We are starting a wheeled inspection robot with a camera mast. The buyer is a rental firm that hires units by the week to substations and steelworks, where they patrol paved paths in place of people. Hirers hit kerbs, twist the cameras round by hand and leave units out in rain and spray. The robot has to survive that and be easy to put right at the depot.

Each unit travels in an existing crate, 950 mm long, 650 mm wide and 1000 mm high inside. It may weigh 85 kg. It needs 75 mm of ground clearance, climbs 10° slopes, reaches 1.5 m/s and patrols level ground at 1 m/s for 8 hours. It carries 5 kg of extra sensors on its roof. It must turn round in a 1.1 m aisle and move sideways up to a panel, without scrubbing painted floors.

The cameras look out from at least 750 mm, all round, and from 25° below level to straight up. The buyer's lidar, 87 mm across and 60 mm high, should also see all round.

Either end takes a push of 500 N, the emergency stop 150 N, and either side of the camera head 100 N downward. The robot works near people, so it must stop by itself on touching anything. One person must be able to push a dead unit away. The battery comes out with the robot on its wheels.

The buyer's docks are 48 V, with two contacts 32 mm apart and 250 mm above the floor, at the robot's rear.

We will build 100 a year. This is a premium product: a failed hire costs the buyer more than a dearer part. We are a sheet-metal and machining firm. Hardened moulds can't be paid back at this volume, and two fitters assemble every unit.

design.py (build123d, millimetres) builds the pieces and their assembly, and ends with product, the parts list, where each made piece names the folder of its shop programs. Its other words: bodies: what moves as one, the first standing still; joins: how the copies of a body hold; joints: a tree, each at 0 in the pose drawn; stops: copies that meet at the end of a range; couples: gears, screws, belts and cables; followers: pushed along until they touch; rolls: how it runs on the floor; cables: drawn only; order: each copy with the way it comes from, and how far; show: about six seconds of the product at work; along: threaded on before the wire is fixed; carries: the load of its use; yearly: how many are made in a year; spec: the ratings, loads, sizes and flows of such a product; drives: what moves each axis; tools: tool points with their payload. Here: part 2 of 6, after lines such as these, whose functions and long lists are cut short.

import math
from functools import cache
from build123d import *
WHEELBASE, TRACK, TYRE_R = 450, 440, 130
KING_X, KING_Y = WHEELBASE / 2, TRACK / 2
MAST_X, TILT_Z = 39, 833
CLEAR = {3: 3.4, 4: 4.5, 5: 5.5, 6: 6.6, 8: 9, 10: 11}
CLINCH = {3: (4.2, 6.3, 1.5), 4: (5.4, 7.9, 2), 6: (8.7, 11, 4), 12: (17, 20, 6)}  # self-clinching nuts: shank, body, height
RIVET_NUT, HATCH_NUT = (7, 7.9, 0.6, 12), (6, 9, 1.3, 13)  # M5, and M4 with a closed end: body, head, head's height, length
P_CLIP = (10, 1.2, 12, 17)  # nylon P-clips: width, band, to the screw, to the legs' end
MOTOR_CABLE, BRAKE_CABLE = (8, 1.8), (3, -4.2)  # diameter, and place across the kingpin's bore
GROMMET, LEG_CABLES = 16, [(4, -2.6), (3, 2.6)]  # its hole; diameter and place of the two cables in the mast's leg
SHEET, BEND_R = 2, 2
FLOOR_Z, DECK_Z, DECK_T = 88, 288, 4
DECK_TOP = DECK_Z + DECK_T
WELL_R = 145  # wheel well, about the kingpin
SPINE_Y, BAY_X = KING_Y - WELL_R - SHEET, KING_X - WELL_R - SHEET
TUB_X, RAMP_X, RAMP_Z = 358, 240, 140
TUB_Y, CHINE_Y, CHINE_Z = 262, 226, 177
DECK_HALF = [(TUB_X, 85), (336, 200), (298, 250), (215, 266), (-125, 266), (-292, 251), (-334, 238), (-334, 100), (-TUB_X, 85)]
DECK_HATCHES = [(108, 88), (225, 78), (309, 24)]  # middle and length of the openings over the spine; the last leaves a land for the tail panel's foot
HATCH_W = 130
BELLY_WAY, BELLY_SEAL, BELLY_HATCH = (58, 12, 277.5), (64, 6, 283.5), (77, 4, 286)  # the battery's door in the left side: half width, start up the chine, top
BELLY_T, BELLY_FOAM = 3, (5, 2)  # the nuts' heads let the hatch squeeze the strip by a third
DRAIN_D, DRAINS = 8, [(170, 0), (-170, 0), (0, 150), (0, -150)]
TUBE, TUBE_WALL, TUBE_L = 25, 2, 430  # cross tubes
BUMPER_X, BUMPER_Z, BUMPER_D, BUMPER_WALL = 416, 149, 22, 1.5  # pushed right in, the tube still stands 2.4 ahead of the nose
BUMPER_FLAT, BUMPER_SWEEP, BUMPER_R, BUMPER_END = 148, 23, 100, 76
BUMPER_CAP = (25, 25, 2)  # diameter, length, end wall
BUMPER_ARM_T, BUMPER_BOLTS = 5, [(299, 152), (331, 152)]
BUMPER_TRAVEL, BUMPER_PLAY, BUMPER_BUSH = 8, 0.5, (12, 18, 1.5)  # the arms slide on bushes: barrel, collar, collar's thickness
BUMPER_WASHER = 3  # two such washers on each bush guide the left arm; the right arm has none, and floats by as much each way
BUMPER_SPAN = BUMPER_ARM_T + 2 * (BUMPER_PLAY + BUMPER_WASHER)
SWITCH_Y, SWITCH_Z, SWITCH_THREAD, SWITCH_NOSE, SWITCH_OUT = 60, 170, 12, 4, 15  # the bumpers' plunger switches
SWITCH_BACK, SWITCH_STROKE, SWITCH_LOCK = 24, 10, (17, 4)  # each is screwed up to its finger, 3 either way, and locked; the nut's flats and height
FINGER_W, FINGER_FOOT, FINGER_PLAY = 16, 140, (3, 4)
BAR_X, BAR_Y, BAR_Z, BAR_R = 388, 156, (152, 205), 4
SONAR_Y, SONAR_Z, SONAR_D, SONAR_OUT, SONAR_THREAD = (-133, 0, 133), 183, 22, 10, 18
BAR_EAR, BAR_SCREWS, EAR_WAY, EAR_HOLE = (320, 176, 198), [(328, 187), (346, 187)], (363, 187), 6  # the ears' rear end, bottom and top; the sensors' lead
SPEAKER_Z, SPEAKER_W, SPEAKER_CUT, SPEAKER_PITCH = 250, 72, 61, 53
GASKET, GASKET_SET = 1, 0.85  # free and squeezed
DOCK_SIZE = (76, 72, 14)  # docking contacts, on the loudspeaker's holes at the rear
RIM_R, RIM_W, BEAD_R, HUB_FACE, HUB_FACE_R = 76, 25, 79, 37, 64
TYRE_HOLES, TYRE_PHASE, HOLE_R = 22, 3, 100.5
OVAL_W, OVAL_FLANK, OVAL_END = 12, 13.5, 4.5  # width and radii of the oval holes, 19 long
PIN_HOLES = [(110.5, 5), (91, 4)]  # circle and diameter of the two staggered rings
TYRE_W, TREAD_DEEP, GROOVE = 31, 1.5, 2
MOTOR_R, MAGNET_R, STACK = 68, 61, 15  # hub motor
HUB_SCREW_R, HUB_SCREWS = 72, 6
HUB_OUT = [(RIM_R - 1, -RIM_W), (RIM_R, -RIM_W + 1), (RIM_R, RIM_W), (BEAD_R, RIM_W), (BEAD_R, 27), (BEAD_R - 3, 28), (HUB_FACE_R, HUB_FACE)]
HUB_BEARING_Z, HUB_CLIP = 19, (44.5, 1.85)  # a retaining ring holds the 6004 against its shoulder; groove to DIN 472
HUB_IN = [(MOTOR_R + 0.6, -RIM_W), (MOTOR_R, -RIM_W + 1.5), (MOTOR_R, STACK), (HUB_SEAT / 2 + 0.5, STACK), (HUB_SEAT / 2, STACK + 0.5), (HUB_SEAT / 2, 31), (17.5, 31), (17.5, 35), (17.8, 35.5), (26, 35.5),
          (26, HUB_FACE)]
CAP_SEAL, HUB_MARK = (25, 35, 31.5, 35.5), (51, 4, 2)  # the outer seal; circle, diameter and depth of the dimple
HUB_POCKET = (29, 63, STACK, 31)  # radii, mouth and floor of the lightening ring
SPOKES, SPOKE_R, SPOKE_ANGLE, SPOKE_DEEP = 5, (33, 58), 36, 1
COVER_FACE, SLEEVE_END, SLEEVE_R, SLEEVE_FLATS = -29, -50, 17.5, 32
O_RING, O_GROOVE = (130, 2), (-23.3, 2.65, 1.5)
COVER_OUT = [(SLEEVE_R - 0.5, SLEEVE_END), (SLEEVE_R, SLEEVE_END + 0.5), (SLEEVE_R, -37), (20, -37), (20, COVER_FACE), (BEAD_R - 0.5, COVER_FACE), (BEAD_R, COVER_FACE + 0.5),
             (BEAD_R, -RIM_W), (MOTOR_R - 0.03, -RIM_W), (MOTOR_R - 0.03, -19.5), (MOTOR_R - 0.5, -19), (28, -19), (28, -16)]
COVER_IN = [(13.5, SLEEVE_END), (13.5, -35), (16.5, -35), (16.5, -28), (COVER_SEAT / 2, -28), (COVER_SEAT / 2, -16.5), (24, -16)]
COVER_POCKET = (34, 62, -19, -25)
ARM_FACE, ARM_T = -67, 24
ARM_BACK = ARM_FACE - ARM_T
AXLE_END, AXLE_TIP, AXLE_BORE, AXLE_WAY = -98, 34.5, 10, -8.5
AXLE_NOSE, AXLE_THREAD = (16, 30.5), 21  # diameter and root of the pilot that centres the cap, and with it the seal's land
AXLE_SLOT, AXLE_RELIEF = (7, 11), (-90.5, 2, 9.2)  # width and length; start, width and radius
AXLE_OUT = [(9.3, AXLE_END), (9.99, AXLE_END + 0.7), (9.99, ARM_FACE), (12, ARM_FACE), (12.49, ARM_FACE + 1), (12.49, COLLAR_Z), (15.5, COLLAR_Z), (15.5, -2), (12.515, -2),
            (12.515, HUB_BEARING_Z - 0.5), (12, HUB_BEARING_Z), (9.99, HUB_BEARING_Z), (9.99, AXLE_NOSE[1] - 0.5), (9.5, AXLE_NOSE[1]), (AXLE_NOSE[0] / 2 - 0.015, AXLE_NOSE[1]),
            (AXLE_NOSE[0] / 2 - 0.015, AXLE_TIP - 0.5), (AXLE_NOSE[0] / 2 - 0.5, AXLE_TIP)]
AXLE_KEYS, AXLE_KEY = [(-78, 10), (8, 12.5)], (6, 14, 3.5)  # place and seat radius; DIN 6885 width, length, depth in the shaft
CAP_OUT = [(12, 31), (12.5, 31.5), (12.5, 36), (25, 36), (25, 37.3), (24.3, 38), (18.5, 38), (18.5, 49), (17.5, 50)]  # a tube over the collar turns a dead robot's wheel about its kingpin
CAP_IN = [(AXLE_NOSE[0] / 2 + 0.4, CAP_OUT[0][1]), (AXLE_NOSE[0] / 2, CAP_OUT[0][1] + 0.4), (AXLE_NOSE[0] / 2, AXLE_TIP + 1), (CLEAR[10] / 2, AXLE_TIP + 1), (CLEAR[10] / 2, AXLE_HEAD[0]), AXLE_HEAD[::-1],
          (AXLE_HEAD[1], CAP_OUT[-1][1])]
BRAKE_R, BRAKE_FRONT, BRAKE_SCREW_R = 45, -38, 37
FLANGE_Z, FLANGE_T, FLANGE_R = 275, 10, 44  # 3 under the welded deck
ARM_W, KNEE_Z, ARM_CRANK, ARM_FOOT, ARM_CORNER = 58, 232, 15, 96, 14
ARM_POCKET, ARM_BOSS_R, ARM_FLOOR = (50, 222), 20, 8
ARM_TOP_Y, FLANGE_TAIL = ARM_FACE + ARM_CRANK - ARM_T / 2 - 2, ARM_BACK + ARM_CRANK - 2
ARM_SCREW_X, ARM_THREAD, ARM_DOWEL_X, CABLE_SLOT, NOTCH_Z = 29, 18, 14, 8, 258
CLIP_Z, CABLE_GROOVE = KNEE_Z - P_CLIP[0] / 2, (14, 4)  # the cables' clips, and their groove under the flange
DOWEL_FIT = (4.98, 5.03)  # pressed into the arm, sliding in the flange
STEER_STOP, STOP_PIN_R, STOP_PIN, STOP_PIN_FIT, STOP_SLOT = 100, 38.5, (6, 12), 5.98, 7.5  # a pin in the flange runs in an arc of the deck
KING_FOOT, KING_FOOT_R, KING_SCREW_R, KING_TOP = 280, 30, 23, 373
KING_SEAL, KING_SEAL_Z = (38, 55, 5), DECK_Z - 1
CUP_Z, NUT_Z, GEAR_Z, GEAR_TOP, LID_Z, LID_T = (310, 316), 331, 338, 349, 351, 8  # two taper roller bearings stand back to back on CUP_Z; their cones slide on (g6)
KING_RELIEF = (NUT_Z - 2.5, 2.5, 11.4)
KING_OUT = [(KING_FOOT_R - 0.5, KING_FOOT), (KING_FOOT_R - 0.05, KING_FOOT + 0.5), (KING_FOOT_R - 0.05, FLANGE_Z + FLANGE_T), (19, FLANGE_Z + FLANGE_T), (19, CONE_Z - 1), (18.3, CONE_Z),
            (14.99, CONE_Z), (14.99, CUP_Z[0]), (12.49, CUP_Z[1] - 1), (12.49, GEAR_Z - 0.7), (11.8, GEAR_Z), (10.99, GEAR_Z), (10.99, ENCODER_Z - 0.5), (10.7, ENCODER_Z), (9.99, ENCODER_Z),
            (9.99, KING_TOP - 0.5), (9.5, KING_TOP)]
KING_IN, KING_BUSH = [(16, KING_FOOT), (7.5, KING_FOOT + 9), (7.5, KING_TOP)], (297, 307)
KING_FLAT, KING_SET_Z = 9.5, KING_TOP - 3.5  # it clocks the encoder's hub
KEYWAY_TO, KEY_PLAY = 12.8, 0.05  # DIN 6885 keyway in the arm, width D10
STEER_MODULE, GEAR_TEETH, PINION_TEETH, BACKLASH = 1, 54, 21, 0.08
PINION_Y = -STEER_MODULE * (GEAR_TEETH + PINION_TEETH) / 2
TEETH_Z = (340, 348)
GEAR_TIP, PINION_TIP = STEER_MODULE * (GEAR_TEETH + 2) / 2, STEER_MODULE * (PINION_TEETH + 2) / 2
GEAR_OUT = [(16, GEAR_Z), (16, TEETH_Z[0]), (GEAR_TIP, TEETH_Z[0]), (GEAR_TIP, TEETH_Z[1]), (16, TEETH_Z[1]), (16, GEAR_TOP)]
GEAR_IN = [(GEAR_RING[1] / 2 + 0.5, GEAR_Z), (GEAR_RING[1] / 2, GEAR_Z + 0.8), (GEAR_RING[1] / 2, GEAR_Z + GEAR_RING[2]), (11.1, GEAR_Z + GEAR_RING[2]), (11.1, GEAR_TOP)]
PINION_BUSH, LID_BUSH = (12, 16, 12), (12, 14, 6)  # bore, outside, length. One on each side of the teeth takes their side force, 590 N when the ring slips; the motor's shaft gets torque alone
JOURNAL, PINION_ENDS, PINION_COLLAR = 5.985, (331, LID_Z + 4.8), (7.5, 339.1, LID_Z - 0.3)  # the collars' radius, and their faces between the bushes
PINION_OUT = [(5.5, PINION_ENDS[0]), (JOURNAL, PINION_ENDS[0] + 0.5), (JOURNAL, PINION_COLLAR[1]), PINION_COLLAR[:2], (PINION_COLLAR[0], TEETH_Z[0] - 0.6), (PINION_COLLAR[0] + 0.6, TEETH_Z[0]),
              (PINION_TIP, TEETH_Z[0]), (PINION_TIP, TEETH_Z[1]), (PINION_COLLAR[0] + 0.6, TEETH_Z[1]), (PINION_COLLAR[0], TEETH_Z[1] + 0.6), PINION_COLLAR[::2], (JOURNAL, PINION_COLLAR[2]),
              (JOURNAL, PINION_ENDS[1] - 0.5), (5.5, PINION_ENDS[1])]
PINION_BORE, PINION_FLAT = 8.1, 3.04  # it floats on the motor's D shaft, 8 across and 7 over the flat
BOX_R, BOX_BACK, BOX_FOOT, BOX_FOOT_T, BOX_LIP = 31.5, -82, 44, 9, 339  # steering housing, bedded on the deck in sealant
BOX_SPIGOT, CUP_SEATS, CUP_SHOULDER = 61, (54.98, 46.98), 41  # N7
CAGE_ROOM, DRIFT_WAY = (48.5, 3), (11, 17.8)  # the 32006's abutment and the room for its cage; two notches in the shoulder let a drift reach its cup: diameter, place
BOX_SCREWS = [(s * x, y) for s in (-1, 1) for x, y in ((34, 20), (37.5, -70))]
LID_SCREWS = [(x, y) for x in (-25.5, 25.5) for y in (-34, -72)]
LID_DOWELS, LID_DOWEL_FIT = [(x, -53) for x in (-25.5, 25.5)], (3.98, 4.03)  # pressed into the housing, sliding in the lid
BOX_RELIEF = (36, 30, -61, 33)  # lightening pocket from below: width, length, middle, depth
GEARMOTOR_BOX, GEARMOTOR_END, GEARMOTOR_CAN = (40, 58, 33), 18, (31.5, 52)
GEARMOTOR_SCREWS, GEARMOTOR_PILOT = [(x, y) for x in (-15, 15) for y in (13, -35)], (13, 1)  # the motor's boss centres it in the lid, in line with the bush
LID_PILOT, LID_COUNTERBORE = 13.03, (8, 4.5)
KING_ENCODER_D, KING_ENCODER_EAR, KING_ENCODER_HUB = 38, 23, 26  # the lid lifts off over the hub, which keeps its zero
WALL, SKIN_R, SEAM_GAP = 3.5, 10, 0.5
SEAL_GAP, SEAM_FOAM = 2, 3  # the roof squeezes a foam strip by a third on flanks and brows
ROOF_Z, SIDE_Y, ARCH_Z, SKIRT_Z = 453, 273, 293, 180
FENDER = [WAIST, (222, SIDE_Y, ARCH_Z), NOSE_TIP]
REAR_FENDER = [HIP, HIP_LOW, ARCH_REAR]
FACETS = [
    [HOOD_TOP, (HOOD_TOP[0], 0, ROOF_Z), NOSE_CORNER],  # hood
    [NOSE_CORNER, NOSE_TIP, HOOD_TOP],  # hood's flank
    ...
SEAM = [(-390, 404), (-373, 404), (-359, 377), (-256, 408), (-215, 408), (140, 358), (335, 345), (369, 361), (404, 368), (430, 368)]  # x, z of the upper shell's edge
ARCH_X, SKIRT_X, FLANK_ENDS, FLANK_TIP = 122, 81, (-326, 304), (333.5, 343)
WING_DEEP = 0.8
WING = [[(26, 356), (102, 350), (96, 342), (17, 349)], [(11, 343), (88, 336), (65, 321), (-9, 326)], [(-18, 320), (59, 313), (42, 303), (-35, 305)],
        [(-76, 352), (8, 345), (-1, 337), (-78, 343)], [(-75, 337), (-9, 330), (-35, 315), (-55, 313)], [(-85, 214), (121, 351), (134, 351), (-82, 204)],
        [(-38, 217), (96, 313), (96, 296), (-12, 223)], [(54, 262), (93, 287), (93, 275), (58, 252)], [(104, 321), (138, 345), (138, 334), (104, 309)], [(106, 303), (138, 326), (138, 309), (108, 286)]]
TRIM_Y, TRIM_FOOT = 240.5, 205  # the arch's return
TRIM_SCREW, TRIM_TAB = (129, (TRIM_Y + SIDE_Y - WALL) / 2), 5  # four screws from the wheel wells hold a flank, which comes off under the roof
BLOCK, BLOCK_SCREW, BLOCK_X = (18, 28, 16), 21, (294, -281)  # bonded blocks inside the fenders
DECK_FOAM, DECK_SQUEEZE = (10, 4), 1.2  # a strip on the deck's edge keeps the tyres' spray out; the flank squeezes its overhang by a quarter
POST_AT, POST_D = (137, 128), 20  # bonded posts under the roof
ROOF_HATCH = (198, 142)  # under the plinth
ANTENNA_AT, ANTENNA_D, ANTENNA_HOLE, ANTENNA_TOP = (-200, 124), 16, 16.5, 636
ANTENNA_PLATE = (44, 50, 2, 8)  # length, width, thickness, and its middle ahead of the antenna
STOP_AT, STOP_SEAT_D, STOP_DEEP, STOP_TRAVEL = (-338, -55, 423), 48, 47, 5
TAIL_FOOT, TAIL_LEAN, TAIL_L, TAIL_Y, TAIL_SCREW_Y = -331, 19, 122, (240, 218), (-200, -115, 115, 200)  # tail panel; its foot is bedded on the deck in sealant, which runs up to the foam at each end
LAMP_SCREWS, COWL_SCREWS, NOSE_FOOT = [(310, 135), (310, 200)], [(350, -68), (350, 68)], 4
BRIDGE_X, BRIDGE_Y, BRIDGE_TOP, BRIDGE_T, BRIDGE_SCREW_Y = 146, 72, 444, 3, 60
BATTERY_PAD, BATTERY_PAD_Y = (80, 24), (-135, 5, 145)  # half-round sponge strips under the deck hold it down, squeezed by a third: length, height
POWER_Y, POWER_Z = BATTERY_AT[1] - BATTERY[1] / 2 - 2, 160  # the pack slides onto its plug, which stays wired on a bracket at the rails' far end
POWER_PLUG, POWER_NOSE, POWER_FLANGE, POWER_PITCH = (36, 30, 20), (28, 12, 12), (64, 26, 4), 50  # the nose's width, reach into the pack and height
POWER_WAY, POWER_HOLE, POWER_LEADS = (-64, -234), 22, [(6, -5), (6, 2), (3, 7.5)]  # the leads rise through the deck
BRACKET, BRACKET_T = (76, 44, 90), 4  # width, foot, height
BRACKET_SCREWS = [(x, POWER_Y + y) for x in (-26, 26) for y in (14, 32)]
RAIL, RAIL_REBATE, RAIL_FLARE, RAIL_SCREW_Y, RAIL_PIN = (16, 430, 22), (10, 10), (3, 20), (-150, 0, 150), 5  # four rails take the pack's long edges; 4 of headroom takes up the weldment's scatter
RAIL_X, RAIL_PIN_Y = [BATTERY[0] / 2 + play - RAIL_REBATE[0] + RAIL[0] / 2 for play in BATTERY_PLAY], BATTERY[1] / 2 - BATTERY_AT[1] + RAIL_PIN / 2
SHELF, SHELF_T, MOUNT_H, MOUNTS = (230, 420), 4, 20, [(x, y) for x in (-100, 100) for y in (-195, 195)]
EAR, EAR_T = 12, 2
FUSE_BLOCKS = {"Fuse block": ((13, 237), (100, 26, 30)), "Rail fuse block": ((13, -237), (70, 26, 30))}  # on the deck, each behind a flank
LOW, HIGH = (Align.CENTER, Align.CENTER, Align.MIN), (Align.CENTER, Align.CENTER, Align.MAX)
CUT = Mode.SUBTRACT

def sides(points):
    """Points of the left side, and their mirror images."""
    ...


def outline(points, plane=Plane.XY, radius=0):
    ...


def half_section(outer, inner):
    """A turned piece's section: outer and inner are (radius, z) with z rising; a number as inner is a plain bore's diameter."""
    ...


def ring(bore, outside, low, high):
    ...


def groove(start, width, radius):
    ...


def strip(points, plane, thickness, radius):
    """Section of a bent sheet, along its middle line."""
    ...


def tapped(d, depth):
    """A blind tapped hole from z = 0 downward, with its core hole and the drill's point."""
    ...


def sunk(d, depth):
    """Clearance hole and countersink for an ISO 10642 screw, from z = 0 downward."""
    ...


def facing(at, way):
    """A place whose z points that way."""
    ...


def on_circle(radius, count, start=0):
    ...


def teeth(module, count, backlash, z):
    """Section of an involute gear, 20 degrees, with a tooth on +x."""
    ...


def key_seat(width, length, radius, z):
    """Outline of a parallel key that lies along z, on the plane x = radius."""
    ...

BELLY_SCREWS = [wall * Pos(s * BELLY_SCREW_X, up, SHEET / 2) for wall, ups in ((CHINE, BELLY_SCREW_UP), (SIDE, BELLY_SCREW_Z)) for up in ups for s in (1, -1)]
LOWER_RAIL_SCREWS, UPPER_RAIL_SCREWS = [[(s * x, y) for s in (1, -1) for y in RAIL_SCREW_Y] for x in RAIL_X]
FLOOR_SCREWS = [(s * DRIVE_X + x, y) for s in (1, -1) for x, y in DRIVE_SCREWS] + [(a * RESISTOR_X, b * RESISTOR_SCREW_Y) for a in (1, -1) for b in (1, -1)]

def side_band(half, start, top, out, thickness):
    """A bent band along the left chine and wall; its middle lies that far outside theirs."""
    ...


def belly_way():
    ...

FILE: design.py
def make_tub_floor():
    mid, half = FLOOR_Z + SHEET / 2, SHEET / 2
    along = [(TUB_X - half, DECK_Z), (TUB_X - half, RAMP_Z + half), (RAMP_X, mid)]
    across = [(TUB_Y - half, DECK_Z), (TUB_Y - half, CHINE_Z), (CHINE_Y, mid)]
    with BuildPart() as floor:
        extrude(strip([*along, *[(-a, z) for a, z in reversed(along)]], Plane.XZ, SHEET, BEND_R), SPINE_Y, both=True)
        extrude(strip([*across, *[(-a, z) for a, z in reversed(across)]], Plane.YZ, SHEET, BEND_R), BAY_X, both=True)
        with BuildSketch(Plane.XY.offset(FLOOR_Z)):
            Rectangle(WHEELBASE, TRACK)
            with GridLocations(WHEELBASE, TRACK, 2, 2):
                Circle(WELL_R + SHEET, mode=CUT)
        extrude(amount=SHEET)
        with BuildSketch(Plane.XY.offset(FLOOR_Z)):
            for d, places in ((CLEAR[4], FLOOR_SCREWS + LOWER_RAIL_SCREWS + BRACKET_SCREWS), (DRAIN_D, DRAINS)):
                with Locations(*places):
                    Circle(d / 2)
        extrude(amount=SHEET, mode=CUT)
        add(belly_way(), mode=CUT)
        with Locations(*BELLY_SCREWS):
            Hole(HATCH_NUT[0] / 2, 2 * SHEET)
        with BuildSketch(Plane.YZ):  # both end walls are alike
            with Locations((0, SPEAKER_Z)):
                Circle(SPEAKER_CUT / 2)
                with GridLocations(SPEAKER_PITCH, SPEAKER_PITCH, 2, 2):
                    Circle(CLINCH[3][0] / 2)
            with Locations((SWITCH_Y, SWITCH_Z), (-SWITCH_Y, SWITCH_Z)):
                Circle(CLINCH[SWITCH_THREAD][0] / 2)
            with Locations((0, SONAR_Z)):
                Circle(GROMMET / 2)
        extrude(amount=TUB_X + 1, both=True, mode=CUT)
    return floor.part


HATCH_OUT = SHEET / 2 + HATCH_NUT[2]  # the hatch's inner face, from the wall's middle


def make_belly_hatch():
    with BuildPart() as hatch:
        add(side_band(*BELLY_HATCH, HATCH_OUT + BELLY_T / 2, BELLY_T))
        with Locations(*BELLY_SCREWS):
            Cylinder(CLEAR[4] / 2, 4 * BELLY_T, mode=CUT)
    return hatch.part


def make_hatch_seal():
    """Stuck on the hatch, at its free height."""
    (half, start, top), (width, high) = BELLY_SEAL, BELLY_FOAM
    with BuildPart() as seal:
        add(side_band(half, start, top, HATCH_OUT - high / 2, high))
        add(side_band(half - width, start + width, top - width, HATCH_OUT - high / 2, 3 * high), mode=CUT)
    return seal.part


def make_battery_rail():
    """Alike at both ends. It stands on z = 0; the rebate opens toward -x, and a pin at the far end stops the pack."""
    (w, l, h), (wide, deep), (flare, long) = RAIL, RAIL_REBATE, RAIL_FLARE
    wall = wide - w / 2
    with BuildPart() as rail:
        Box(w, l, h, align=LOW)
        extrude(outline(sides([(-w, l / 2), (wall + flare, l / 2), (wall, l / 2 - long)]), Plane.XY.offset(h)), deep, dir=(0, 0, -1), mode=CUT)
        with Locations(*[(wall - wide / 2, s * RAIL_PIN_Y, h) for s in (1, -1)]):
            Hole(RAIL_PIN / 2 - 0.05)
        with Locations(*[facing((0, y, 0), (0, 0, -1)) for y in RAIL_SCREW_Y]):
            add(tapped(4, 9), mode=CUT)
    return rail.part


def make_battery_pad():
    """Stuck on z = 0, at its free height."""
    length, high = BATTERY_PAD
    with BuildPart() as pad:
        Cylinder(high, length, rotation=(0, 90, 0))
        split(bisect_by=Plane.XY, keep=Keep.BOTTOM)
    return pad.part


def make_plug_bracket(holes=True):
    (width, foot, high), half, floor = BRACKET, BRACKET_T / 2, FLOOR_Z + SHEET
    with BuildPart() as bracket:
        extrude(strip([(POWER_Y - BRACKET_T + foot, floor + half), (POWER_Y - half, floor + half), (POWER_Y - half, floor + high)], Plane.YZ, BRACKET_T, BRACKET_T), width / 2, both=True)
        with BuildSketch(Plane.XZ.offset(-POWER_Y)):
            with Locations((0, POWER_Z)):
                RectangleRounded(POWER_NOSE[0] + 6, POWER_NOSE[2] + 6, 2)  # the plug's nose floats in it
        extrude(amount=BRACKET_T, mode=CUT)
        if holes:  # tapped M4
            with Locations(*[(x, y, floor + BRACKET_T) for x, y in BRACKET_SCREWS], *[facing((s * POWER_PITCH / 2, POWER_Y, POWER_Z), (0, 1, 0)) for s in (1, -1)]):
                Hole(2, BRACKET_T)
    return bracket.part


def make_well_wall(side=1):
    """Front left; side -1 gives the front right."""
    x, y, mid = BAY_X + SHEET / 2, SPINE_Y + SHEET / 2, FLOOR_Z
    with BuildPart() as wall:
        extrude(strip([(x, TUB_Y), (x, y), (TUB_X, y)], Plane.XY.offset(FLOOR_Z), SHEET, WELL_R), DECK_Z - FLOOR_Z, dir=(0, 0, 1))
        extrude(outline([(RAMP_X, mid), (TUB_X, RAMP_Z), (TUB_X, mid)], Plane.XZ), TUB_Y, both=True, mode=CUT)
        extrude(outline([(CHINE_Y + 0.7, mid), (TUB_Y, CHINE_Z - 0.2), (TUB_Y, mid)], Plane.YZ), TUB_X, both=True, mode=CUT)
        for d, places in ((6, BUMPER_BOLTS), (4, BAR_SCREWS)):
            with Locations(*[facing((bx, y, bz), (0, 1, 0)) for bx, bz in places]):
                Cylinder(CLINCH[d][0] / 2, 2 * SHEET, mode=CUT)
        if side < 0:
            mirror(about=Plane.XZ, mode=Mode.REPLACE)
    return wall.part


def facet(corners):
    """The plane through three corners, facing outward."""
    a, b, c = map(Vector, corners)
    normal = (b - a).cross(c - a).normalized()
    return Plane(a, z_dir=normal if normal.dot(a - Vector(0, 0, 330)) > 0 else -normal)


def block_place(corners, x, side):
    """Where a bonded block stands on the deck: its +y looks at the fender's inner face."""
    plane = facet(corners).offset(-WALL)
    n, o = plane.z_dir, plane.origin
    y = o.Y - (n.X * (x - o.X) + n.Z * (DECK_TOP - o.Z)) / n.Y
    turn = -math.degrees(math.atan2(n.X, n.Y))
    return Location((x, side * y, DECK_TOP), (0, 0, turn if side > 0 else 180 - turn))


CORNERS = [Location((a * KING_X, b * KING_Y, 0), (0, 0, 0 if b > 0 else 180)) for a in (1, -1) for b in (1, -1)]
FRONT_BLOCKS = [block_place(FENDER, BLOCK_X[0], s) for s in (1, -1)]
REAR_BLOCKS = [block_place(REAR_FENDER, BLOCK_X[1], s) for s in (1, -1)]
BLOCK_SCREWS = [tuple((b * Pos(0, -BLOCK_SCREW)).position)[:2] for b in FRONT_BLOCKS + REAR_BLOCKS]
TAIL_SCREWS = [(TAIL_FOOT + 21, y) for y in TAIL_SCREW_Y]
TRIM_SCREWS = [(a * TRIM_SCREW[0], b * TRIM_SCREW[1]) for b in (1, -1) for a in (1, -1)]
POSTS = [(a * POST_AT[0], b * POST_AT[1]) for a in (1, -1) for b in (1, -1)]
HOUSING_SCREWS = [tuple((c * Pos(*p)).position)[:2] for c in CORNERS for p in BOX_SCREWS]
FUSE_SCREWS = [(x + s * (size[0] + EAR) / 2, y) for (x, y), size in FUSE_BLOCKS.values() for s in (-1, 1)]
DECK_THREADS = [*TRIM_SCREWS, *TAIL_SCREWS, *sides(LAMP_SCREWS), *COWL_SCREWS, *MOUNTS, *FUSE_SCREWS]  # M4


def stop_slot():
    """The arc of the steering's stop pin; the pin's play in it makes up the last degree."""
    with BuildSketch() as slot:
        with BuildLine() as arc:
            CenterArc((0, 0), STOP_PIN_R, -90 - (STEER_STOP - 1), 2 * (STEER_STOP - 1))
        SlotArc(arc.edge(), STOP_SLOT)
    return slot.sketch


def make_deck():
    with BuildPart() as deck:
        with BuildSketch(Plane.XY.offset(DECK_Z)):
            add(outline(sides(DECK_HALF), radius=6))
            for x, length in DECK_HATCHES:
                with GridLocations(2 * x, 0, 2, 1):
                    RectangleRounded(length, HATCH_W, 6, mode=CUT)
            with Locations(*CORNERS):
                Circle(BOX_SPIGOT / 2 + 0.25, mode=CUT)
                add(stop_slot(), mode=CUT)
            for d, places in [(4, DECK_THREADS), (CLEAR[4], UPPER_RAIL_SCREWS), (CLEAR[6], POSTS), (POWER_HOLE, [POWER_WAY])]:
                with Locations(*places):
                    Circle(d / 2, mode=CUT)
        extrude(amount=DECK_T)
        for d, places in ((5, HOUSING_SCREWS), (4, BLOCK_SCREWS)):
            with Locations(*[facing((x, y, DECK_Z), (0, 0, -1)) for x, y in places]):
                add(sunk(d, DECK_T), mode=CUT)
    return deck.part


def make_cross_tube(holes=False):
    with BuildPart() as tube:
        with BuildSketch(Plane.XZ):
            Rectangle(TUBE, TUBE)
            Rectangle(TUBE - 2 * TUBE_WALL, TUBE - 2 * TUBE_WALL, mode=CUT)
        extrude(amount=TUBE_L / 2, both=True)
        if holes:
            with Locations((0, -BRIDGE_SCREW_Y, TUBE / 2), (0, BRIDGE_SCREW_Y, TUBE / 2)):
                Hole(RIVET_NUT[0] / 2, TUBE_WALL)
    return tube.part


SWEEP = math.radians(BUMPER_SWEEP)
BUMPER_KNEE = (-BUMPER_R * (1 - math.cos(SWEEP)), BUMPER_FLAT + BUMPER_R * math.sin(SWEEP))
BUMPER_TIP = (BUMPER_KNEE[0] - BUMPER_END * math.sin(SWEEP), BUMPER_KNEE[1] + BUMPER_END * math.cos(SWEEP))


def make_bumper_tube():
    bend = BUMPER_FLAT + BUMPER_R * math.tan(SWEEP / 2)
    with BuildPart() as tube:
        with BuildLine() as path:
            FilletPolyline(*sides([BUMPER_TIP, (0, bend)]), radius=BUMPER_R)
        with BuildSketch(Plane(path.line @ 0, z_dir=path.line % 0)):
            Circle(BUMPER_D / 2)
            Circle(BUMPER_D / 2 - BUMPER_WALL, mode=CUT)
        sweep()
    return tube.part


def make_tube_plug():
    """A soft cap over the tube's end, drawn as it sits."""
    d, length, end = BUMPER_CAP
    grip = BUMPER_D / 2 - 0.15
    with BuildPart() as plug:
        revolve(half_section([(d / 2, end - length), (d / 2, end)], [(grip, end - length), (grip, 0), (0, 0), (0, end)]), Axis.Z)
        fillet(plug.edges().sort_by(Axis.Z)[-1], end)
    return plug.part


def make_bumper_arm():
    """Flat, in x and height; it passes under the sensor bar."""
    back, top, low = BUMPER_BOLTS[0][0] - 15, BUMPER_BOLTS[0][1] + 13, BUMPER_Z - 15
    with BuildPart() as arm:
        with BuildSketch():
            add(outline([(back, top), (back, top - 26), (TUB_X - 12, low), (BUMPER_X - 2, low), (BUMPER_X - 2, BAR_Z[0] - 1), (TUB_X - 3, BAR_Z[0] - 1), (TUB_X - 8, top)], radius=2))
            with Locations((BUMPER_X, BUMPER_Z)):
                Circle(BUMPER_D / 2, mode=CUT)
            with Locations(*[(x + BUMPER_TRAVEL / 2, z) for x, z in BUMPER_BOLTS]):
                SlotOverall(BUMPER_BUSH[0] + BUMPER_TRAVEL + 0.2, BUMPER_BUSH[0] + 0.4, mode=CUT)
        extrude(amount=BUMPER_ARM_T)
    return arm.part


ARM_Y, FINGER_X = SPINE_Y + SHEET + BUMPER_WASHER + BUMPER_PLAY, TUB_X + SWITCH_OUT


def make_bumper_finger():
    """Flat, in y and height. It is welded inside the arm, and reaches up into the sensor bar to its switch."""
    near, far, top = SWITCH_Y - FINGER_W / 2, SWITCH_Y + FINGER_W / 2, SWITCH_Z + 7
    with BuildPart() as finger:
        extrude(outline([(near, FINGER_FOOT), (ARM_Y, FINGER_FOOT), (ARM_Y, BAR_Z[0] - 1), (far, BAR_Z[0] - 1), (far, top), (near, top)], radius=1), BUMPER_ARM_T / 2, both=True)
    return finger.part


def make_bumper_bush():
    barrel, collar, thick = BUMPER_BUSH
    with BuildPart() as bush:
        revolve(half_section([(barrel / 2, 0), (barrel / 2, BUMPER_SPAN), (collar / 2, BUMPER_SPAN), (collar / 2, BUMPER_SPAN + thick)], 6.4), Axis.Z)
    return bush.part


def make_bumper_switch():
    """Threaded all along, and set from inside the tub by two flats on its tail; the wall's outer face lies on z = 0."""
    with BuildPart() as switch:
        revolve(ring(0, SWITCH_THREAD, -SWITCH_BACK, SWITCH_NOSE), Axis.Z)
        with Locations((0, 0, SWITCH_NOSE)):
            Hole(3.55, SWITCH_NOSE + SWITCH_STROKE + 1)
        with Locations((0, 0, -SWITCH_BACK)):
            with GridLocations(SWITCH_THREAD, 0, 2, 1):
                Box(2, SWITCH_THREAD, 4, align=LOW, mode=CUT)
    return switch.part


def make_bar_ear():
    """Flat, in x and height."""
    back, low, high = BAR_EAR
    with BuildPart() as ear:
        with BuildSketch():
            add(outline([(back, low), (BAR_X - SHEET, low), (BAR_X - SHEET, high), (back, high)], radius=1))
            for d, places in ((CLEAR[4], BAR_SCREWS), (EAR_HOLE, [EAR_WAY])):
                with Locations(*places):
                    Circle(d / 2, mode=CUT)
        extrude(amount=SHEET)
    return ear.part


def make_sensor_bar():
    face, half, reach = BAR_X - SHEET / 2, SHEET / 2, BAR_R + SHEET + 1
    low, high = BAR_Z
    with BuildPart() as bar:
        extrude(strip([(TUB_X, low + half), (face, low + half), (face, high - half), (TUB_X, high - half)], Plane.XZ, SHEET, BAR_R), BAR_Y - reach, both=True)
        ends = sides([(TUB_X, BAR_Y - half), (face, BAR_Y - half)])
        extrude(strip(ends, Plane.XY.offset((low + high) / 2), SHEET, BAR_R), (high - low) / 2 - reach, both=True)
        with BuildSketch(Plane.YZ.offset(face)):
            with Locations(*[(y, SONAR_Z) for y in SONAR_Y]):
                Circle(SONAR_THREAD / 2 + 0.25)
        extrude(amount=SHEET, both=True, mode=CUT)
        with Locations((TUB_X, SWITCH_Y, low), (TUB_X, -SWITCH_Y, low)):  # notches for the bumper's fingers
            Box(2 * (SWITCH_OUT + BUMPER_ARM_T + FINGER_PLAY[0]), FINGER_W + 2 * FINGER_PLAY[1], 3 * SHEET, mode=CUT)
    return bar.part


def make_sonar():
    with BuildPart() as sonar:
        revolve(half_section([(SONAR_THREAD / 2, -18), (SONAR_THREAD / 2, 0), (SONAR_D / 2, 0), (SONAR_D / 2, SONAR_OUT - 1), (SONAR_D / 2 - 1, SONAR_OUT)], 0), Axis.Z)
        with Locations((0, 0, SONAR_OUT)):
            Hole(SONAR_D / 2 - 3, 0.4)
    return sonar.part


def make_speaker():
    with BuildPart() as speaker:
        with BuildSketch():
            RectangleRounded(SPEAKER_W, SPEAKER_W, 7)
            with GridLocations(SPEAKER_PITCH, SPEAKER_PITCH, 2, 2):
                Circle(1.8, mode=CUT)
        extrude(amount=2)
        revolve(half_section([(22.5, -33), (22.5, -19), (25, -19), (SPEAKER_CUT / 2 - 1, 0)], 0), Axis.Z)
        revolve(outline([(0, 2), (26, 2), (9, -13), (0, -10)], Plane.XZ), Axis.Z, mode=CUT)
    return speaker.part


def make_gasket(size, way, pitch, screw):
    with BuildPart() as gasket:
        with BuildSketch():
            RectangleRounded(size, size, 7)
            Circle(way / 2, mode=CUT)
            with GridLocations(pitch, pitch, 2, 2):
                Circle(CLEAR[screw] / 2, mode=CUT)
        extrude(amount=GASKET)
    return gasket.part


def make_dock_block():
    with BuildPart() as block:
        with BuildSketch():
            RectangleRounded(*DOCK_SIZE[:2], 4)
        extrude(amount=DOCK_SIZE[2])
        with Locations((0, 0, DOCK_SIZE[2])):
            with GridLocations(SPEAKER_PITCH, SPEAKER_PITCH, 2, 2):
                CounterBoreHole(CLEAR[3] / 2, 3.5, DOCK_SIZE[2] - 2)
    return block.part


def make_dock_contact():
    with BuildPart() as contact:
        Box(22, 36, 3, align=LOW)
        chamfer(contact.faces().sort_by(Axis.Z)[-1].edges(), 1)
    return contact.part


# ================================================================ wheel
def tread_floor():
    with BuildSketch(Plane.XZ) as sketch:
        with BuildLine():
            ThreePointArc((111, -33), (TYRE_R - TREAD_DEEP, 0), (111, 33))
            Polyline((111, 33), (100, 33), (100, -33), (111, -33))
        make_face()
    return sketch.sketch


def tyre_section():
    with BuildSketch(Plane.XZ) as sketch:
        with BuildLine():
            for s in (1, -1):
                Polyline((RIM_R, 0), (RIM_R, s * RIM_W), (BEAD_R + 1, s * RIM_W), (BEAD_R + 1, s * 28), (86, s * 28), (87, s * 29.5))
                ThreePointArc((87, s * 29.5), (HOLE_R, s * TYRE_W), (118, s * 28))
            ThreePointArc((118, 28), (TYRE_R, 0), (118, -28))
        make_face()
    return sketch.sketch


def oval():
    with BuildSketch() as sketch:
        for s, mode in ((1, Mode.ADD), (-1, Mode.INTERSECT)):
            with Locations((0, s * (OVAL_FLANK - OVAL_W / 2))):
                Circle(OVAL_FLANK, mode=mode)
        fillet(sketch.vertices().filter_by_position(Axis.Y, -1, 1), OVAL_END)
    return sketch.sketch


def make_tyre():
    step, zig = 360 / TYRE_HOLES, math.pi * TYRE_R / TYRE_HOLES
    with BuildPart() as grooves:  # one pitch: a chevron on the crown, two straight grooves on each shoulder, joined by a slanted one
        with BuildSketch(Plane.YZ.offset(110)):
            for s in (1, -1):
                for y, start in ((-zig / 2, 7), (zig / 2, 14)):
                    add(outline([(y - GROOVE / 2, s * start), (y + GROOVE / 2, s * start), (y + GROOVE / 2, s * 32), (y - GROOVE / 2, s * 32)]))
                add(outline([(-zig / 2, s * 7), (zig / 2, s * 14), (zig / 2, s * (14 + GROOVE)), (-zig / 2, s * (7 + GROOVE))]))
            add(outline([(5, 0), (-3, 6), (-5.5, 6), (2.5, 0), (-5.5, -6), (-3, -6)]))
        extrude(amount=25)
        revolve(tread_floor(), Axis.Z, mode=CUT)
    with BuildPart() as tyre:
        revolve(tyre_section(), Axis.Z)
        with BuildSketch():
            with PolarLocations(HOLE_R, TYRE_HOLES):
                add(oval())
        extrude(amount=2 * TYRE_W, both=True, mode=CUT)
        for radius, d in PIN_HOLES:
            with Locations((0, 0, TYRE_W), (0, 0, -TYRE_W)):
                with PolarLocations(radius, TYRE_HOLES, step / 2):
                    Cylinder(d / 2, 4 * d + 2, mode=CUT)
        with PolarLocations(0, TYRE_HOLES, 2):
            add(grooves.part, mode=CUT)
    return tyre.part


def spoke_recess():
    with BuildSketch() as sketch:
        Circle(SPOKE_R[1])
        Circle(SPOKE_R[0], mode=CUT)
        add(outline([(0, 0), *on_circle(80, 360 // SPOKE_ANGLE, -SPOKE_ANGLE / 2)[:2]]), mode=Mode.INTERSECT)
        fillet(sketch.vertices(), 2.5)
    return sketch.sketch


def make_hub():
    with BuildPart() as hub:
        revolve(half_section(HUB_OUT, HUB_IN), Axis.Z)
        revolve(ring(2 * HUB_POCKET[0], 2 * HUB_POCKET[1], *HUB_POCKET[2:]), Axis.Z, mode=CUT)
        revolve(ring(0, HUB_CLIP[0], HUB_BEARING_Z - HUB_CLIP[1], HUB_BEARING_Z), Axis.Z, mode=CUT)
        with BuildSketch(Plane.XY.offset(HUB_FACE)):
            with PolarLocations(0, SPOKES):
                add(spoke_recess())
        extrude(amount=-SPOKE_DEEP, mode=CUT)
        with Locations((*on_circle(HUB_MARK[0], SPOKES)[1], HUB_FACE - SPOKE_DEEP)):
            Hole(HUB_MARK[1] / 2, HUB_MARK[2])
        with Locations(*[facing((x, y, -RIM_W), (0, 0, -1)) for x, y in on_circle(HUB_SCREW_R, HUB_SCREWS)]):
            add(tapped(4, 10), mode=CUT)
    return hub.part


def make_hub_cover():
    with BuildPart() as cover:
        revolve(half_section(COVER_OUT, COVER_IN), Axis.Z)
        revolve(groove(O_GROOVE[0], O_GROOVE[1], MOTOR_R - O_GROOVE[2]), Axis.Z, mode=CUT)
        revolve(ring(2 * COVER_POCKET[0], 2 * COVER_POCKET[1], COVER_POCKET[3], COVER_POCKET[2]), Axis.Z, mode=CUT)
        with Locations((0, 0, SLEEVE_END)):  # two flats drive the brake's disc
            with GridLocations(SLEEVE_FLATS + 4, 0, 2, 1):
                Box(4, 2 * SLEEVE_R, BRAKE_FRONT - SLEEVE_END, align=LOW, mode=CUT)
        with PolarLocations(HUB_SCREW_R, HUB_SCREWS):
            Cylinder(CLEAR[4] / 2, 80, mode=CUT)
    return cover.part

def make_axle():
    width, length, deep = AXLE_KEY
    with BuildPart() as axle:
        revolve(half_section(AXLE_OUT, [(AXLE_BORE / 2, AXLE_END), (AXLE_BORE / 2, AXLE_WAY + 4), (0, AXLE_WAY + 7), (0, AXLE_TIP)]), Axis.Z)
        revolve(groove(*AXLE_RELIEF), Axis.Z, mode=CUT)
        with Locations((0, 0, AXLE_TIP)):
            add(tapped(10, AXLE_THREAD), mode=CUT)
        for z, radius in AXLE_KEYS:
            extrude(key_seat(width, length, radius - deep, z), width, mode=CUT)
        extrude(key_seat(*AXLE_SLOT, 0, AXLE_WAY), 20, mode=CUT)  # the cable's cores leave here, without their sheath
    return axle.part


def make_axle_cap():
    with BuildPart() as cap:
        revolve(half_section(CAP_OUT, CAP_IN), Axis.Z)
    return cap.part


def make_stator():
    """Stack on its keyed spider."""
    with BuildPart() as stator:
        revolve(half_section([(MAGNET_R - 0.6, 1 - STACK), (MAGNET_R - 0.6, STACK - 1)], [(44, 1 - STACK), (44, -2), (12.5, -2), (12.5, 15.5), (19, 15.5), (19, 1), (44, 1), (44, STACK - 1)]), Axis.Z)
        Box(15.4, AXLE_KEY[0], 40, align=(Align.MIN, Align.CENTER, Align.CENTER), mode=CUT)
        with PolarLocations(31, 5, 0):
            Cylinder(8, 20, mode=CUT)
        with PolarLocations(MAGNET_R - 1, 27):
            Box(3, 2, 2 * STACK, mode=CUT)
    return stator.part


def make_windings():
    """The coils' ends on one side of the stack."""
    with BuildPart() as coils:
        with Locations((0, 0, STACK + 1)):
            with PolarLocations(52, 27, 180 / 27):
                Box(12, 9.5, 4)
        revolve(ring(90, 94, STACK - 1, STACK + 2), Axis.Z)
    return coils.part


def make_encoder_reader():
    with BuildPart() as reader:
        with Locations((-32, 0, -2)):
            Box(12, 14, 12, align=HIGH)
    return reader.part


def make_brake_body():
    with BuildPart() as body:
        revolve(half_section([(BRAKE_R, ARM_FACE), (BRAKE_R, -49), (BRAKE_R - 2, -49), (BRAKE_R - 2, -42), (BRAKE_R, -42), (BRAKE_R, BRAKE_FRONT)],
                             [(21.5, ARM_FACE), (21.5, -48.2), (34, -48.2), (34, -42.8), (21.5, -42.8), (21.5, BRAKE_FRONT)]), Axis.Z)
        with Locations(*[(x, y, ARM_FACE) for x, y in on_circle(BRAKE_SCREW_R, 3, 90 + 60)]):
            Cylinder(2.5, 10, align=LOW, mode=CUT)
    return body.part


def make_brake_disc():
    with BuildPart() as disc:
        revolve(half_section([(21, SLEEVE_END), (21, -48), (33.5, -48), (33.5, -43), (21, -43), (21, BRAKE_FRONT - 0.5)], 0), Axis.Z)
        with BuildSketch():
            Circle(SLEEVE_R + 0.05)
            Rectangle(SLEEVE_FLATS + 0.1, 50, mode=Mode.INTERSECT)
        extrude(amount=SLEEVE_END, mode=CUT)
    return disc.part


# ================================================================ steering
WHEEL = Location((0, 0, TYRE_R), (-90, 0, 0))
CLIP_SCREWS = [((P_CLIP[2], ARM_BACK, CLIP_Z), (0, -1, 0)), ((BRAKE_CABLE[1] - P_CLIP[2], ARM_FACE, CLIP_Z), (0, 1, 0))]  # the motor's cable behind the arm, the brake's before it
BRAKE_SCREWS = [(x, TYRE_R - y) for x, y in on_circle(BRAKE_SCREW_R, 3, 90 + 60)]
ARM_SIDE = [(ARM_FACE, ARM_FOOT), (ARM_FACE, KNEE_Z), (ARM_FACE + ARM_CRANK, FLANGE_Z), (ARM_BACK + ARM_CRANK, FLANGE_Z), (ARM_BACK, KNEE_Z), (ARM_BACK, ARM_FOOT)]


def arm_outline(inset=0, top=FLANGE_Z):
    w, low = ARM_W - inset, ARM_FOOT + inset
    half = [(w - ARM_CORNER, low), (w, low + ARM_CORNER), *([(w, KNEE_Z), (FLANGE_R, top)] if top > KNEE_Z else [(w, top)])]
    return [*half, *[(-x, z) for x, z in reversed(half)]]


def make_knuckle_arm():
    with BuildPart() as arm:
        extrude(outline(ARM_SIDE, Plane.YZ), ARM_W, both=True)
        extrude(outline(arm_outline(), Plane.XZ), -ARM_BACK, both=True, mode=Mode.INTERSECT)
        with BuildSketch(Plane.XZ.offset(-ARM_BACK)) as pocket:
            add(outline(arm_outline(ARM_W - ARM_POCKET[0], ARM_POCKET[1])))
            with Locations((0, TYRE_R)):
                Circle(ARM_BOSS_R, mode=CUT)
                Rectangle(2 * ARM_BOSS_R, 40, align=(Align.CENTER, Align.MAX), mode=CUT)
            fillet([v for v in pocket.vertices() if abs(v.Y - TYRE_R) > 1 or abs(v.X) > ARM_BOSS_R + 1], 5.5)
        extrude(amount=ARM_FLOOR - ARM_T, mode=CUT)
        with BuildSketch(Plane.XZ):
            with Locations((0, TYRE_R)):
                Circle(10)
                Rectangle(KEYWAY_TO, AXLE_KEY[0] + KEY_PLAY, align=(Align.MIN, Align.CENTER))
            with Locations(*BRAKE_SCREWS):
                Circle(CLEAR[5] / 2)
            with Locations((0, FLANGE_Z)):
                SlotOverall(2 * (FLANGE_Z - NOTCH_Z), CABLE_SLOT + 4, rotation=90)
        extrude(amount=-ARM_BACK, mode=CUT)
        with Locations((0, ARM_TOP_Y, FLANGE_Z)):
            with GridLocations(2 * ARM_SCREW_X, 0, 2, 1):
                add(tapped(8, ARM_THREAD), mode=CUT)
            with GridLocations(2 * ARM_DOWEL_X, 0, 2, 1):
                Hole(DOWEL_FIT[0] / 2, 11)
        with Locations(*[facing(*place) for place in CLIP_SCREWS]):
            add(tapped(4, 8), mode=CUT)
    return arm.part


def make_steering_flange():
    top = FLANGE_Z + FLANGE_T
    with BuildPart() as flange:
        with BuildSketch(Plane.XY.offset(FLANGE_Z)) as plan:
            Circle(FLANGE_R)
            Rectangle(2 * FLANGE_R, -FLANGE_TAIL, align=(Align.CENTER, Align.MAX))
            fillet(plan.vertices().group_by(Axis.Y)[0], 3)
        extrude(amount=FLANGE_T)
        with Locations((0, 0, top)):
            CounterBoreHole(KING_IN[0][0], KING_FOOT_R, top - KING_FOOT)
        with Locations((0, -STOP_PIN_R, top)):
            Hole(STOP_PIN_FIT / 2)
        with BuildSketch(Plane.XY.offset(FLANGE_Z)):
            Rectangle(CABLE_GROOVE[0], -FLANGE_TAIL, align=(Align.CENTER, Align.MAX))
        extrude(amount=CABLE_GROOVE[1], mode=CUT)
        with Locations(*[facing((x, y, FLANGE_Z), (0, 0, -1)) for x, y in on_circle(KING_SCREW_R, 4, 45)]):
            add(sunk(5, FLANGE_T), mode=CUT)
        with Locations((0, ARM_TOP_Y, top)):
            with GridLocations(2 * ARM_SCREW_X, 0, 2, 1):
                add(sunk(8, FLANGE_T), mode=CUT)
            with GridLocations(2 * ARM_DOWEL_X, 0, 2, 1):
                Hole(DOWEL_FIT[1] / 2)
    return flange.part


def make_kingpin():
    with BuildPart() as pin:
        revolve(half_section(KING_OUT, KING_IN), Axis.Z)
        revolve(groove(*KING_RELIEF), Axis.Z, mode=CUT)
        with Locations((KING_FLAT, 0, KING_SET_Z)):
            Box(2, 12, 5, align=(Align.MIN, Align.CENTER, Align.CENTER), mode=CUT)
        with Locations(*[(x, y, KING_FOOT) for x, y in on_circle(KING_SCREW_R, 4, 45)]):
            Cylinder(2.5, 8, align=LOW, mode=CUT)
    return pin.part


def make_steering_gear():
    with BuildPart() as gear:
        extrude(teeth(STEER_MODULE, GEAR_TEETH, BACKLASH, TEETH_Z[0]), TEETH_Z[1] - TEETH_Z[0], dir=(0, 0, 1))
        revolve(ring(0, 2 * GEAR_OUT[0][0], GEAR_Z, GEAR_TOP), Axis.Z)
        revolve(half_section(GEAR_IN, 0), Axis.Z, mode=CUT)
    return gear.part


def make_steering_pinion():
    with BuildPart() as pinion:
        extrude(teeth(STEER_MODULE, PINION_TEETH, BACKLASH, TEETH_Z[0]), TEETH_Z[1] - TEETH_Z[0], dir=(0, 0, 1))
        revolve(half_section([*PINION_OUT[:6], *PINION_OUT[8:]], 0), Axis.Z)
        with BuildSketch():
            Circle(PINION_BORE / 2)
            with Locations((PINION_FLAT, 0)):
                Rectangle(2, PINION_BORE, align=(Align.MIN, Align.CENTER), mode=CUT)
        extrude(amount=PINION_ENDS[1], mode=CUT)
    return pinion.part


def box_plan(inset=0):
    with BuildSketch() as plan:
        Circle(BOX_R - inset)
        Rectangle(2 * (BOX_R - inset), -BOX_BACK - inset, align=(Align.CENTER, Align.MAX))
        fillet(plan.vertices().group_by(Axis.Y)[0], 4)
    return plan.sketch


def make_steering_housing():
    lower, upper = [d / 2 for d in CUP_SEATS]
    with BuildPart() as box:
        with BuildSketch(Plane.XY.offset(DECK_TOP)):
            add(box_plan())
        extrude(amount=LID_Z - DECK_TOP)
        with BuildSketch(Plane.XY.offset(DECK_TOP)):
            add(outline([(-BOX_FOOT, BOX_BACK), (BOX_FOOT, BOX_BACK), (BOX_FOOT, 24), (10, BOX_R), (-10, BOX_R), (-BOX_FOOT, 24)], radius=4))
            with Locations(*BOX_SCREWS):
                Circle(2.5, mode=CUT)  # tapped M5
        extrude(amount=BOX_FOOT_T)
        revolve(ring(0, BOX_SPIGOT, KING_SEAL_Z, DECK_TOP), Axis.Z)
        revolve(half_section([(lower + 0.5, KING_SEAL_Z), (lower, KING_SEAL_Z + 0.5), (lower, CUP_Z[0]), (CUP_SHOULDER / 2, CUP_Z[0]), (CUP_SHOULDER / 2, CUP_Z[1]), (upper, CUP_Z[1]),
                              (upper, BOX_LIP - 0.5), (upper + 0.5, BOX_LIP)], 0), Axis.Z, mode=CUT)
        with Locations((0, 0, CUP_Z[0])):
            Cylinder(CAGE_ROOM[0] / 2, CAGE_ROOM[1], align=LOW, mode=CUT)
            with GridLocations(2 * DRIFT_WAY[1], 0, 2, 1):
                Cylinder(DRIFT_WAY[0] / 2, CUP_Z[1] - CUP_Z[0], align=LOW, mode=CUT)
        with BuildSketch(Plane.XY.offset(BOX_LIP)):
            Circle(GEAR_TIP + 1)
            with Locations((0, PINION_Y)):
                Circle(PINION_TIP + 2)
        extrude(amount=LID_Z - BOX_LIP, mode=CUT)
        with Locations((0, PINION_Y, BOX_LIP)):
            Cylinder(PINION_BUSH[1] / 2, PINION_BUSH[2], align=HIGH, mode=CUT)
        with BuildSketch(Plane.XY.offset(DECK_TOP)):
            with Locations((0, BOX_RELIEF[2])):
                RectangleRounded(*BOX_RELIEF[:2], 8)
        extrude(amount=BOX_RELIEF[3], mode=CUT)
        with Locations(*[(x, y, LID_Z) for x, y in LID_SCREWS]):
            add(tapped(4, 10), mode=CUT)
        with Locations(*[(x, y, LID_Z) for x, y in LID_DOWELS]):
            Hole(LID_DOWEL_FIT[0] / 2, 8)
    return box.part


def make_steering_lid():
    with BuildPart() as lid:
        with BuildSketch():
            add(box_plan(1))
            Circle(KING_ENCODER_HUB / 2 + 0.5, mode=CUT)
            with Locations(*LID_DOWELS):
                Circle(LID_DOWEL_FIT[1] / 2, mode=CUT)
            with Locations((0, PINION_Y)):
                Circle(LID_PILOT / 2, mode=CUT)
            with Locations(*LID_SCREWS):
                Circle(CLEAR[4] / 2, mode=CUT)
            with GridLocations(2 * KING_ENCODER_EAR, 0, 2, 1):
                Circle(1.5, mode=CUT)
        extrude(amount=LID_T)
        with Locations((0, PINION_Y)):
            Cylinder(LID_BUSH[1] / 2, LID_BUSH[2], align=LOW, mode=CUT)
        chamfer(lid.faces().sort_by(Axis.Z)[0].edges().filter_by(GeomType.CIRCLE).filter_by(lambda edge: abs(edge.radius - LID_BUSH[1] / 2) < 0.01), 0.3)
        with Locations(*[facing((x, y + PINION_Y, 0), (0, 0, -1)) for x, y in GEARMOTOR_SCREWS]):
            CounterBoreHole(CLEAR[4] / 2, LID_COUNTERBORE[0] / 2, LID_COUNTERBORE[1])
    return lid.part


def make_gearmotor():
    """Stands on its mounting face; the shaft points down."""
    w, l, h = GEARMOTOR_BOX
    with BuildPart() as motor:
        with BuildSketch():
            with Locations((0, GEARMOTOR_END - l / 2)):
                RectangleRounded(w, l, 3)
        extrude(amount=h)
        Cylinder(GEARMOTOR_PILOT[0] / 2, GEARMOTOR_PILOT[1], align=HIGH)
        with Locations(facing((0, GEARMOTOR_END - l, h / 2), (0, -1, 0))):
            Cylinder(GEARMOTOR_CAN[0] / 2, GEARMOTOR_CAN[1], align=LOW)
            Cylinder(6, GEARMOTOR_CAN[1] + 2.4, align=LOW)
        Cylinder(4.05, 2 * h - 4, mode=CUT)
        with Locations(*GEARMOTOR_SCREWS):
            Cylinder(2, 6, align=LOW, mode=CUT)
    return motor.part


def make_d_shaft(d, flat, low, high, flat_from, flat_to):
    """The gear motor's output shaft, with its flat toward +x."""
    with BuildPart() as shaft:
        revolve(ring(0, d, low, high), Axis.Z)
        with Locations((flat - d / 2, 0, flat_from)):
            Box(d, d, flat_to - flat_from, align=(Align.MIN, Align.CENTER, Align.MIN), mode=CUT)
    return shaft.part


# ================================================================ skin and what is cut from it
@cache
def skin_core():
    with BuildPart() as core:
        with Locations((0, 0, ROOF_Z - SKIN_R)):
            Box(1000, 2 * (SIDE_Y - SKIN_R), ROOF_Z - SKIRT_Z + 30, align=HIGH)
        for corners in FACETS:
            for side in (1, -1) if abs(facet(corners).z_dir.Y) > 1e-6 else (1,):
                split(bisect_by=facet([(x, side * y, z) for x, y, z in corners]).offset(-SKIN_R), keep=Keep.BOTTOM)
    return core.part


@cache
def skin(inset=0):
    """The faceted body with its edges rounded, or what lies that far inside it."""
    with BuildPart() as body:
        add(skin_core())
        offset(amount=SKIN_R - inset, kind=Kind.ARC)
    return body.part


def seam_section():
    with BuildSketch(Plane.XZ) as sketch:
        add(outline([*SEAM, (SEAM[-1][0], 470), (SEAM[0][0], 470)]))
        fillet([sketch.vertices().sort_by_distance((*SEAM[k], 0))[0] for k in (1, -2)], 8)
    return sketch.sketch


def make_upper_shell():
    with BuildPart() as shell:
        add(skin())
        add(skin(WALL), mode=CUT)
        extrude(seam_section(), 300, both=True, mode=Mode.INTERSECT)
        with BuildSketch(Plane.XY.offset(ROOF_Z)):
            with Locations((MAST_X, 0)):
                RectangleRounded(*ROOF_HATCH, 12)
            with Locations(*sides([ANTENNA_AT])):
                Circle(ANTENNA_HOLE / 2)
            with Locations(STOP_AT[:2]):
                Circle(STOP_SEAT_D / 2 + 0.2)
        extrude(amount=STOP_AT[2] - ROOF_Z - 12, mode=CUT)
    return shell.part


def lowered(points):
    return [(x, z - SEAL_GAP) for x, z in points]


def make_seam_seal():
    """Stuck under the roof's edge, from one flank's rear end round the nose to the other's; at its free height."""
    with BuildPart() as seal:
        add(skin(0.5))
        add(skin(WALL), mode=CUT)
        extrude(outline([*SEAM[2:], *[(x, z - SEAM_FOAM) for x, z in reversed(SEAM[2:])]], Plane.XZ), 300, both=True, mode=Mode.INTERSECT)
    return seal.part


def make_deck_seal(start, end):
    """The left side's strip between two places along x, about its own middle plane."""
    width, high = DECK_FOAM
    edge = section(skin(WALL - DECK_SQUEEZE), Plane.XY.offset(DECK_TOP + high / 2)).face().moved(Pos(0, 0, -DECK_TOP - high / 2))
    with BuildPart() as seal:
        with BuildSketch():
            add(edge)
            add(edge.moved(Pos(0, -width)), mode=CUT)
            add(outline([(start, TAIL_Y[0]), (end, TAIL_Y[0]), (end, SIDE_Y), (start, SIDE_Y)]), mode=Mode.INTERSECT)  # trimmed beside the tail panel's foot
        extrude(amount=high / 2, both=True)
    return seal.part


def make_antenna_plate():
    """Spreads a push on the antenna over the roof's sheet."""
    length, width, thick, ahead = ANTENNA_PLATE
    return make_flat(length, width, 6, thick, [(-ahead, 0)], ANTENNA_HOLE)


def flank_section():
    with BuildSketch(Plane.XZ) as sketch:
        add(outline([*lowered(SEAM[2:6]), FLANK_TIP, (FLANK_ENDS[1], ARCH_Z), (ARCH_X, ARCH_Z), (SKIRT_X, SKIRT_Z), (-SKIRT_X, SKIRT_Z), (-ARCH_X, ARCH_Z), (FLANK_ENDS[0], ARCH_Z)]))
        fillet([v for v in sketch.vertices() if abs(v.X) < ARCH_X + 1], 7)
    return sketch.sketch


def wing_section():
    with BuildSketch() as sketch:
        for feather in WING:
            add(outline(feather, radius=1.6))
    return sketch.sketch


def make_flank(side=1):
    with BuildPart() as flank:
        add(skin())
        add(skin(WALL), mode=CUT)
        extrude(flank_section(), 300, dir=(0, 1, 0), mode=Mode.INTERSECT)
        with BuildSketch(Plane.XZ.offset(-SIDE_Y)):
            add(wing_section())
        extrude(amount=WING_DEEP, dir=(0, -1, 0), mode=CUT)
        if side < 0:
            mirror(about=Plane.XZ, mode=Mode.REPLACE)
    return flank.part


TRIM_W = SIDE_Y - WALL - TRIM_Y


def make_arch_trim():
    """The return along the flank's slanted edge, with a tab that is screwed under the deck; alike at both ends."""
    edge = lambda z: SKIRT_X + (ARCH_X - SKIRT_X) * (z - SKIRT_Z) / (ARCH_Z - SKIRT_Z) - 0.5
    tip, low = TRIM_SCREW[0] + 7, DECK_Z - TRIM_TAB
    with BuildPart() as trim:
        extrude(outline([(edge(TRIM_FOOT), TRIM_FOOT), (edge(low), low), (tip, low), (tip, DECK_Z), (edge(DECK_Z) - 6, DECK_Z), (edge(TRIM_FOOT) - 6, TRIM_FOOT)], Plane.XZ), TRIM_W / 2, both=True)
        with Locations((TRIM_SCREW[0], 0, DECK_Z)):
            Hole(CLEAR[4] / 2, TRIM_TAB)
    return trim.part


def make_fender_block(corners):
    w, l, h = BLOCK
    lean = h * math.tan(math.asin(facet(corners).z_dir.Z))
    with BuildPart() as block:
        extrude(outline([(0, 0), (-lean, h), (-l / 3, h), (-l / 2, 8), (-l, 8), (-l, 0)], Plane.YZ), w / 2, both=True)
        with Locations((0, -BLOCK_SCREW)):
            Cylinder(2.5, 2 * h, mode=CUT)  # for an M4 insert
    return block.part


POST_L = ROOF_Z - WALL - DECK_TOP
